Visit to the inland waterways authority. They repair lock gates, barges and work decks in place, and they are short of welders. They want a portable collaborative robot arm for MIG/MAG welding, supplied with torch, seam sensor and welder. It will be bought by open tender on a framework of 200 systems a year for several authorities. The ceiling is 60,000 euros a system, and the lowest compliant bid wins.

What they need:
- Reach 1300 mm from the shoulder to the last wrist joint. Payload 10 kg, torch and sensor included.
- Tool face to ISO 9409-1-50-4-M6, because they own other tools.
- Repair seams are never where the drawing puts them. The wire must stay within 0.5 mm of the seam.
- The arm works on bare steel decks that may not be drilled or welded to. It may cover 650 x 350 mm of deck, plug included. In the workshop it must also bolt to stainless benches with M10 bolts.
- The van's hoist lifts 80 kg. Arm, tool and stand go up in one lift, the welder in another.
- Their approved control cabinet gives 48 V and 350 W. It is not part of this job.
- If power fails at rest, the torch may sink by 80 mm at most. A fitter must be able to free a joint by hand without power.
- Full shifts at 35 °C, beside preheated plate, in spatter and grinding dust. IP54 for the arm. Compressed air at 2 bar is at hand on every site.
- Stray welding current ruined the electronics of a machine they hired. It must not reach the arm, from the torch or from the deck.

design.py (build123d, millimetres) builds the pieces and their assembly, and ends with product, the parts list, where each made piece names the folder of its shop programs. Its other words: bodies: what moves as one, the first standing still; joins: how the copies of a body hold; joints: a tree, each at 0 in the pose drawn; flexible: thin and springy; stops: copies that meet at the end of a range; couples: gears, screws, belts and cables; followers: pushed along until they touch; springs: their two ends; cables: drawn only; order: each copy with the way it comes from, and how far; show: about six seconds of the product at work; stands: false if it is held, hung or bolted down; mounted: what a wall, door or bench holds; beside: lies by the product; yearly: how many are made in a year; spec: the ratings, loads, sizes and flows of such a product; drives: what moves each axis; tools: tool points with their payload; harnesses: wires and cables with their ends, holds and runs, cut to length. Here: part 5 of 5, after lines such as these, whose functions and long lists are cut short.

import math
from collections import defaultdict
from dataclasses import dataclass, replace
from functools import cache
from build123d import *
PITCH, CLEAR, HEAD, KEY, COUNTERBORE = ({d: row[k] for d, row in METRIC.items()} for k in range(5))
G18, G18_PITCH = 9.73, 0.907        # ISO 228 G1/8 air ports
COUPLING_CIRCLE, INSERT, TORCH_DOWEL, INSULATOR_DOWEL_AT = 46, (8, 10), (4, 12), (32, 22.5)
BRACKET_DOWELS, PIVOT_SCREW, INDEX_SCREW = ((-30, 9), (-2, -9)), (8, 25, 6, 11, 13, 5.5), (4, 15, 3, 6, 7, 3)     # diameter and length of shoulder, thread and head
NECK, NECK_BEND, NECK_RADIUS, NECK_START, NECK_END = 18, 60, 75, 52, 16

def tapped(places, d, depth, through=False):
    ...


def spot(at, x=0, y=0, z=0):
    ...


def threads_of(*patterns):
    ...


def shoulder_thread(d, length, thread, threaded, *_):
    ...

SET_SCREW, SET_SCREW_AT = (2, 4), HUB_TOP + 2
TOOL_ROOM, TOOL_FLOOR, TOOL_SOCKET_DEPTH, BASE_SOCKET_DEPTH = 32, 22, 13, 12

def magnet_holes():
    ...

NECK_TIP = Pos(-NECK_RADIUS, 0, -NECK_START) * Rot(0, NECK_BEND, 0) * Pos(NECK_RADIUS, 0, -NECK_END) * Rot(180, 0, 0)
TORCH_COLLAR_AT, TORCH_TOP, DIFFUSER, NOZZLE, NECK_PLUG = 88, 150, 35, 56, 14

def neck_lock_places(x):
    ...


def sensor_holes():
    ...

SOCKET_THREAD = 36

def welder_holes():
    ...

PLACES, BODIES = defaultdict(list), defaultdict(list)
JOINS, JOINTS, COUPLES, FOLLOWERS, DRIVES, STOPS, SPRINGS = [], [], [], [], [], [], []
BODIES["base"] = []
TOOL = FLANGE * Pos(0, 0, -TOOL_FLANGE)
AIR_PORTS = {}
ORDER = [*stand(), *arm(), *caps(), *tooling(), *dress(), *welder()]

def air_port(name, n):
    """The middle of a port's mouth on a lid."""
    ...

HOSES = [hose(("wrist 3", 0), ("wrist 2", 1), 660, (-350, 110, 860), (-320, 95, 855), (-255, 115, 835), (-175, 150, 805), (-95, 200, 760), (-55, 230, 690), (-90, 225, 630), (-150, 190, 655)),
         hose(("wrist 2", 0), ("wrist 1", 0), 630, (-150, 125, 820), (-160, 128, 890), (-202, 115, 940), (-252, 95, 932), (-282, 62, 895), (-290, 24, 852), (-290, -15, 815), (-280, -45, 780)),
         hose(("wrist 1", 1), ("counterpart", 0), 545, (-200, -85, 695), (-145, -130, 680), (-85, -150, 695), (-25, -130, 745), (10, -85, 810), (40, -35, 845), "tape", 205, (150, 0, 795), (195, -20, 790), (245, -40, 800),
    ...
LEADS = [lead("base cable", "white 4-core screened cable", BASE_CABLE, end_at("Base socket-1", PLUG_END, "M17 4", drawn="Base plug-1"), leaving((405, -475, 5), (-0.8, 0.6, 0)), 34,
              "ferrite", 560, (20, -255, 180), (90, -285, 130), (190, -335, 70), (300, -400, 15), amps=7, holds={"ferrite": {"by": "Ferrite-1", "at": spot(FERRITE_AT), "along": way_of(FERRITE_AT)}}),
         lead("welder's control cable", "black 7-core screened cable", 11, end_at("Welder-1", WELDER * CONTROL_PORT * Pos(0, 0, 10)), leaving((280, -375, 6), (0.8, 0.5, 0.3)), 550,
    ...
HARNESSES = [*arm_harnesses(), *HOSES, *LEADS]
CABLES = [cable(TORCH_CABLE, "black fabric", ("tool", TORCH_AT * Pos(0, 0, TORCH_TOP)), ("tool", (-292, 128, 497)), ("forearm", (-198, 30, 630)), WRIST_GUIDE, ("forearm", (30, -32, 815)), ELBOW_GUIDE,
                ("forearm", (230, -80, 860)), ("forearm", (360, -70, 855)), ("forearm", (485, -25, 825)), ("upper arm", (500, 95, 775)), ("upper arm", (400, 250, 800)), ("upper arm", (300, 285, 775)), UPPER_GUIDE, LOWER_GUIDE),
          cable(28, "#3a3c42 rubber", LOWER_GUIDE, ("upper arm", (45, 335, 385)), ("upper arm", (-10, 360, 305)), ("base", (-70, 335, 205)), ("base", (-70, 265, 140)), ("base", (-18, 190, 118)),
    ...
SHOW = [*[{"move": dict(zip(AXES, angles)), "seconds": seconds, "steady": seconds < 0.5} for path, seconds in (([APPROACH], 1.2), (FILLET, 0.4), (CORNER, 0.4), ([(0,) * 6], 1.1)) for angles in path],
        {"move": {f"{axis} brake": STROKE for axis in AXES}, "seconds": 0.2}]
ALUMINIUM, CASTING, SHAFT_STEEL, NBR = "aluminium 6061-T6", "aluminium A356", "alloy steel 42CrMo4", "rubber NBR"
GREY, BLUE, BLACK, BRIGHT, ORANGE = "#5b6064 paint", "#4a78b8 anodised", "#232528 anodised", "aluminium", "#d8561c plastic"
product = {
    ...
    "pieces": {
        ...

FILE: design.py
        "Torch link": {"folder": "torch_link", "material": ALUMINIUM, "finish": BLACK},
        "Torch saddle": {"folder": "torch_saddle", "material": ALUMINIUM, "finish": BRIGHT},
        "Torch clamp cap": {"folder": "torch_clamp_cap", "material": ALUMINIUM, "finish": BRIGHT},
        "Sensor mount": {"folder": "sensor_mount", "material": ALUMINIUM, "finish": BLACK},
        "Sensor post": {"folder": "sensor_post", "material": ALUMINIUM, "finish": BLACK},
        "Sensor plate": {"folder": "sensor_plate", "material": ALUMINIUM, "finish": BRIGHT},
        "Cable guide": {"folder": "cable_guide", "material": ALUMINIUM, "finish": BRIGHT},
        "Guide cover": {"folder": "guide_cover", "material": "aluminium 5052-H32", "finish": BRIGHT},
        "Extension upper flange": {"folder": "extension_upper_flange", "material": ALUMINIUM, "finish": BRIGHT},
        "Extension lower flange": {"folder": "extension_lower_flange", "material": ALUMINIUM, "finish": BRIGHT},
        "Magnet": {"bought": "switchable permanent magnet base 190x200x50, 20 kN on steel", "finish": "#b5442c paint", "material": "mild steel S235", "grams": 13500, "threads": threads_of(*magnet_holes())},
        "Foot pin": {"bought": "ISO2338 8x24"},
        "Tool pin": {"bought": "ISO2338 6x12"},
        "Index pin": {"bought": "ground shoulder screw 4x15 with M3 thread, class 12.9", "finish": "blackened steel", "material": SHAFT_STEEL, "threads": shoulder_thread(*INDEX_SCREW)},
        "Pivot screw": {"bought": "ground shoulder screw 8x25 with M6 thread, ISO 7379", "finish": "steel", "material": SHAFT_STEEL, "threads": shoulder_thread(*PIVOT_SCREW)},
        "Nut M5": {"bought": "ISO4032 M5"},
        "Nut M6": {"bought": "ISO4032 M6"},
        "Threaded insert": {"bought": "threaded insert M5, M8x1 outside, 10 long", "finish": "brass", "material": "brass C360", "threads": [{"male": male, "d": d, "pitch": pitch, "from": [0, 0, INSERT[1]], "to": [0, 0, 0]} for male, d, pitch in ((True, INSERT[0], 1), (False, 5, PITCH[5]))]},
        "Dowel 4x12": {"bought": "ISO2338 4x12"},
        "Dowel 3x8": {"bought": "ISO2338 3x8"},
        "Dowel 3x20": {"bought": "ISO2338 3x20"},
        "Dowel 3x24": {"bought": "ISO2338 3x24"},
        "Dowel 3x30": {"bought": "ISO2338 3x30"},
        "Dowel 2x4": {"bought": "ISO2338 2x4"},
        "Dowel 4x8": {"bought": "ISO2338 4x8"},
        "Dowel 4x24": {"bought": "ISO2338 4x24"},
        "Dowel 10x30": {"bought": "ISO2338 10x30"},
        "Set screw M2x4": {"bought": "cup point set screw M2x4, ISO 4029", "finish": "blackened steel", "material": SHAFT_STEEL, "threads": [{"male": True, "d": SET_SCREW[0], "pitch": 0.4, "from": [0, 0, SET_SCREW[1]], "to": [0, 0, 0]}]},
        "Washer M5": {"bought": "ISO7089 M5"},
        "Washer M10": {"bought": "ISO7089 M10"},
        "Large washer M10": {"bought": "extra large washer 11x34x3, ISO 7094", "finish": "zinc steel", "material": "mild steel S235"},
        "Washer M8": {"bought": "ISO7089 M8"},
        "Lock nut M6": {"bought": "ISO7040 M6"},
        "Base socket": {"bought": "M17 panel socket, 48 V 14 A, 2 power and 2 signal contacts, earthed shell", "finish": "zinc steel", "material": "brass C360", "grams": 28, "threads": [{"male": True, "d": 16, "pitch": 1.5, "from": [0, 0, 0], "to": [0, 0, -BASE_SOCKET_DEPTH]}, {"male": True, "d": 18, "pitch": 1, "from": [0, 0, 3], "to": [0, 0, 14]}]},
        "Base plug": {"bought": "M17 cable plug, 48 V 14 A, with latch", "finish": "#8e98a2 plastic", "material": "PA6-GF30", "grams": 70, "threads": [{"male": False, "d": 18, "pitch": 1, "from": [0, 0, 3], "to": [0, 0, 14]}]},
        "Ferrite": {"bought": "snap-on ferrite sleeve for 8 mm cable", "finish": "#d9d6c8 plastic", "material": "PA6", "grams": 55},
        "Main clip": {"bought": "self-adhesive locking cable clip for 4.5 mm", "finish": "black plastic", "material": "PA6"},
        "Wrist clip": {"bought": "self-adhesive locking cable clip for 2.8 mm", "finish": "black plastic", "material": "PA6"},
        "Tool clip": {"bought": "self-adhesive locking cable clip for 3.2 mm", "finish": "black plastic", "material": "PA6"},
        "Edge clip": {"bought": "edge clip for a 1.6 mm board, locking, for a 2.8 mm cable", "finish": "black plastic", "material": "PA6"},
        "Main grommet": {"bought": "split strain relief grommet for a 18 mm hole and a 4.5 mm cable", "finish": "black rubber", "material": "rubber NBR"},
        "Elbow grommet": {"bought": "split strain relief grommet for a 18 mm hole and a 2.8 mm cable", "finish": "black rubber", "material": "rubber NBR"},
        "Wrist grommet": {"bought": "split strain relief grommet for a 14 mm hole and a 2.8 mm cable", "finish": "black rubber", "material": "rubber NBR"},
        "Tool grommet": {"bought": "split strain relief grommet for a 14 mm hole and a 3.2 mm cable", "finish": "black rubber", "material": "rubber NBR"},
        "Tool socket": {"bought": "M8 panel socket, 8 pins, 1.5 A, with leads", "finish": "zinc steel", "material": "brass C360", "grams": 6, "threads": [{"male": True, "d": 8, "pitch": 0.5, "from": [0, 0, 0], "to": [0, 0, -TOOL_SOCKET_DEPTH]}]},
        "Air elbow": {"bought": "push-in swivel elbow G1/8 for 8 mm hose", "finish": "black plastic", "material": "PBT-GF30", "grams": 14, "threads": [{"male": True, "d": G18, "pitch": G18_PITCH, "from": [0, 0, 0], "to": [0, 0, -6]}]},
        "Silencer": {"bought": "sintered bronze silencer G1/8 for compressed air", "finish": "brass", "material": "sintered bronze", "grams": 8, "threads": [{"male": True, "d": G18, "pitch": G18_PITCH, "from": [0, 0, 0], "to": [0, 0, -6]}]},
        "Torch body": {"bought": "MIG/MAG machine torch 350 A, 60 degree neck, for 1.0 mm wire", "finish": "black plastic", "grams": 520, "threads": [{"male": False, "d": NECK_PLUG, "pitch": 1, "from": [0, 0, -NECK_START], "to": [0, 0, 14 - NECK_START]}, *threads_of(tapped(neck_lock_places(-18), 4, 7))]},
        "Torch neck lock": {"bought": "MIG/MAG machine torch 350 A, 60 degree neck, for 1.0 mm wire", "finish": "aluminium", "grams": 50},
        "Torch collar": {"bought": "MIG/MAG machine torch 350 A, 60 degree neck, for 1.0 mm wire", "finish": "#c9452e plastic", "grams": 10},
        "Torch neck": {"bought": "MIG/MAG machine torch 350 A, 60 degree neck, for 1.0 mm wire", "finish": "#26282a plastic", "grams": 150, "threads": [{"male": True, "d": NECK_PLUG, "pitch": 1, "from": [0, 0, -NECK_START], "to": [0, 0, 12 - NECK_START]}, {"male": True, "d": NECK_PLUG, "pitch": 1, "from": spot(NECK_TIP), "to": spot(NECK_TIP, z=12)}]},
        "Torch diffuser": {"bought": "MIG/MAG machine torch 350 A, 60 degree neck, for 1.0 mm wire", "finish": "brass", "grams": 85, "threads": [{"male": False, "d": NECK_PLUG, "pitch": 1, "from": [0, 0, 0], "to": [0, 0, 13]}, {"male": False, "d": 6, "pitch": 1, "from": [0, 0, DIFFUSER + 26], "to": [0, 0, DIFFUSER + 10]}]},
        "Contact tip": {"bought": "MIG/MAG machine torch 350 A, 60 degree neck, for 1.0 mm wire", "finish": "copper", "grams": 13, "threads": [{"male": True, "d": 6, "pitch": 1, "from": [0, 0, DIFFUSER + 26], "to": [0, 0, DIFFUSER + 18]}]},
        "Gas nozzle": {"bought": "MIG/MAG machine torch 350 A, 60 degree neck, for 1.0 mm wire", "finish": "#a9806e paint", "grams": 60},
        "Seam sensor": {"bought": "laser seam sensor with camera, filter and spatter shutter, 24 V 8 W, Ethernet", "finish": "aluminium", "material": "aluminium 6061-T6", "grams": 1050, "threads": threads_of(sensor_holes())},
        "Sensor window": {"bought": "laser seam sensor with camera, filter and spatter shutter, 24 V 8 W, Ethernet", "finish": "clear", "material": "glass", "grams": 9},
        "Sensor shutter": {"bought": "laser seam sensor with camera, filter and spatter shutter, 24 V 8 W, Ethernet", "finish": "stainless steel", "grams": 90},
        "Welder": {"bought": "MIG/MAG inverter welder 350 A with wire feeder and cooler", "finish": "#25282a plastic", "grams": 38000, "threads": threads_of(*welder_holes())},
        "Welder door": {"bought": "MIG/MAG inverter welder 350 A with wire feeder and cooler", "finish": ORANGE, "grams": 600},
        "Welder window": {"bought": "MIG/MAG inverter welder 350 A with wire feeder and cooler", "finish": "#6c7478 plastic", "grams": 30},
        "Cooler panel": {"bought": "MIG/MAG inverter welder 350 A with wire feeder and cooler", "finish": ORANGE, "grams": 500},
        "Welder far side": {"bought": "MIG/MAG inverter welder 350 A with wire feeder and cooler", "finish": ORANGE, "grams": 1100},
        "Welder display": {"bought": "MIG/MAG inverter welder 350 A with wire feeder and cooler", "finish": "#3c4340 plastic", "grams": 80},
        "Welder socket": {"bought": "MIG/MAG inverter welder 350 A with wire feeder and cooler", "finish": ORANGE, "grams": 60, "threads": [{"male": True, "d": SOCKET_THREAD, "pitch": 1.5, "from": [0, 0, 0], "to": [0, 0, -10]}, {"male": False, "d": SOCKET_THREAD, "pitch": 1.5, "from": [0, 0, 12], "to": [0, 0, 2]}]},

        "Euro plug": {"bought": "Euro central plug with strain relief", "finish": "#2c3038 plastic", "grams": 420, "threads": [{"male": True, "d": SOCKET_THREAD, "pitch": 1.5, "from": [0, 0, 12], "to": [0, 0, 2]}]},
        "Countersunk screw M4x10": {"bought": "ISO10642 M4x10"},
        "Countersunk screw M5x16": {"bought": "ISO10642 M5x16"},
        "Countersunk screw M6x14": {"bought": "ISO10642 M6x14"},
        "Countersunk screw M6x20": {"bought": "ISO10642 M6x20"},
        "Countersunk screw M6x60": {"bought": "ISO10642 M6x60"},
        "Screw M3x6": {"bought": "ISO4762 M3x6"},
        "Screw M3x12": {"bought": "ISO4762 M3x12"},
        "Screw M3x16": {"bought": "ISO4762 M3x16"},
        "Screw M3x30": {"bought": "ISO4762 M3x30"},
        "Screw M3x40": {"bought": "ISO4762 M3x40"},
        "Screw M4x8": {"bought": "ISO4762 M4x8"},
        "Screw M4x10": {"bought": "ISO4762 M4x10"},
        "Screw M4x12": {"bought": "ISO4762 M4x12"},
        "Screw M4x14": {"bought": "ISO4762 M4x14"},
        "Screw M4x16": {"bought": "ISO4762 M4x16"},
        "Screw M4x20": {"bought": "ISO4762 M4x20"},
        "Screw M4x25": {"bought": "ISO4762 M4x25"},
        "Screw M4x40": {"bought": "ISO4762 M4x40"},
        "Screw M4x60": {"bought": "ISO4762 M4x60"},
        "Screw M5x8": {"bought": "ISO4762 M5x8"},
        "Screw M5x10": {"bought": "ISO4762 M5x10"},
        "Screw M5x12": {"bought": "ISO4762 M5x12"},
        "Screw M5x14": {"bought": "ISO4762 M5x14"},
        "Screw M5x16": {"bought": "ISO4762 M5x16"},
        "Screw M5x20": {"bought": "ISO4762 M5x20"},
        "Screw M5x25": {"bought": "ISO4762 M5x25"},
        "Screw M5x80": {"bought": "ISO4762 M5x80"},
        "Screw M6x12": {"bought": "ISO4762 M6x12"},
        "Screw M6x16": {"bought": "ISO4762 M6x16"},
        "Screw M6x20": {"bought": "ISO4762 M6x20"},
        "Screw M6x35": {"bought": "ISO4762 M6x35"},
        "Screw M8x16": {"bought": "ISO4762 M8x16"},
        "Screw M8x25": {"bought": "ISO4762 M8x25"},
        "Screw M8x35": {"bought": "ISO4762 M8x35"},
        "Screw M8x40": {"bought": "ISO4762 M8x40"},
        "Screw M10x60": {"bought": "ISO4762 M10x60"},
    },
    "bodies": dict(BODIES),
    "joins": JOINS,
    "joints": JOINTS,
    "couples": COUPLES,
    "followers": FOLLOWERS,
    "stops": STOPS,
    "springs": SPRINGS,
    "drives": DRIVES,
    "tools": [{"on": "Tool flange-1", "at": spot(TOOL), "payload_kg": 10}],
    "harnesses": HARNESSES,
    "cables": CABLES,
    "order": ORDER,
    "show": SHOW,
    "stands": False,
    "mounted": ["Magnet-1"],      # it clings to a steel deck, unbolted
    "beside": ["Welder-1"],       # 41 kg, standing free on its own feet
    "spec": {"grams": 64000,        # the arm's 28.9 kg, and by estimate: caps and guides 4, tool 5, stand 26; the welder comes on top
             "volts": 48, "watts": 350, "ip": 54,       # the arm's; the welder has its own 400 V supply, fuses and earth
             "hot": {"Gas nozzle-1": 200, "Contact tip-1": 300},
             "flows": [{"of": "air", "bar": 2, "in": air_port(name, 0), "out": air_port(name, 1), "bore": 3} for name, n in AIR_PORTS if n],        # through each cap; the hoses chain them
             "mates": [["Tool flange-1", "PCD 50"], ["Foot-1", "PCD 170"]],
             "loads": [{"on": "Tool flange-1", "newtons": 100, "way": [0, 0, -1]}]},
}
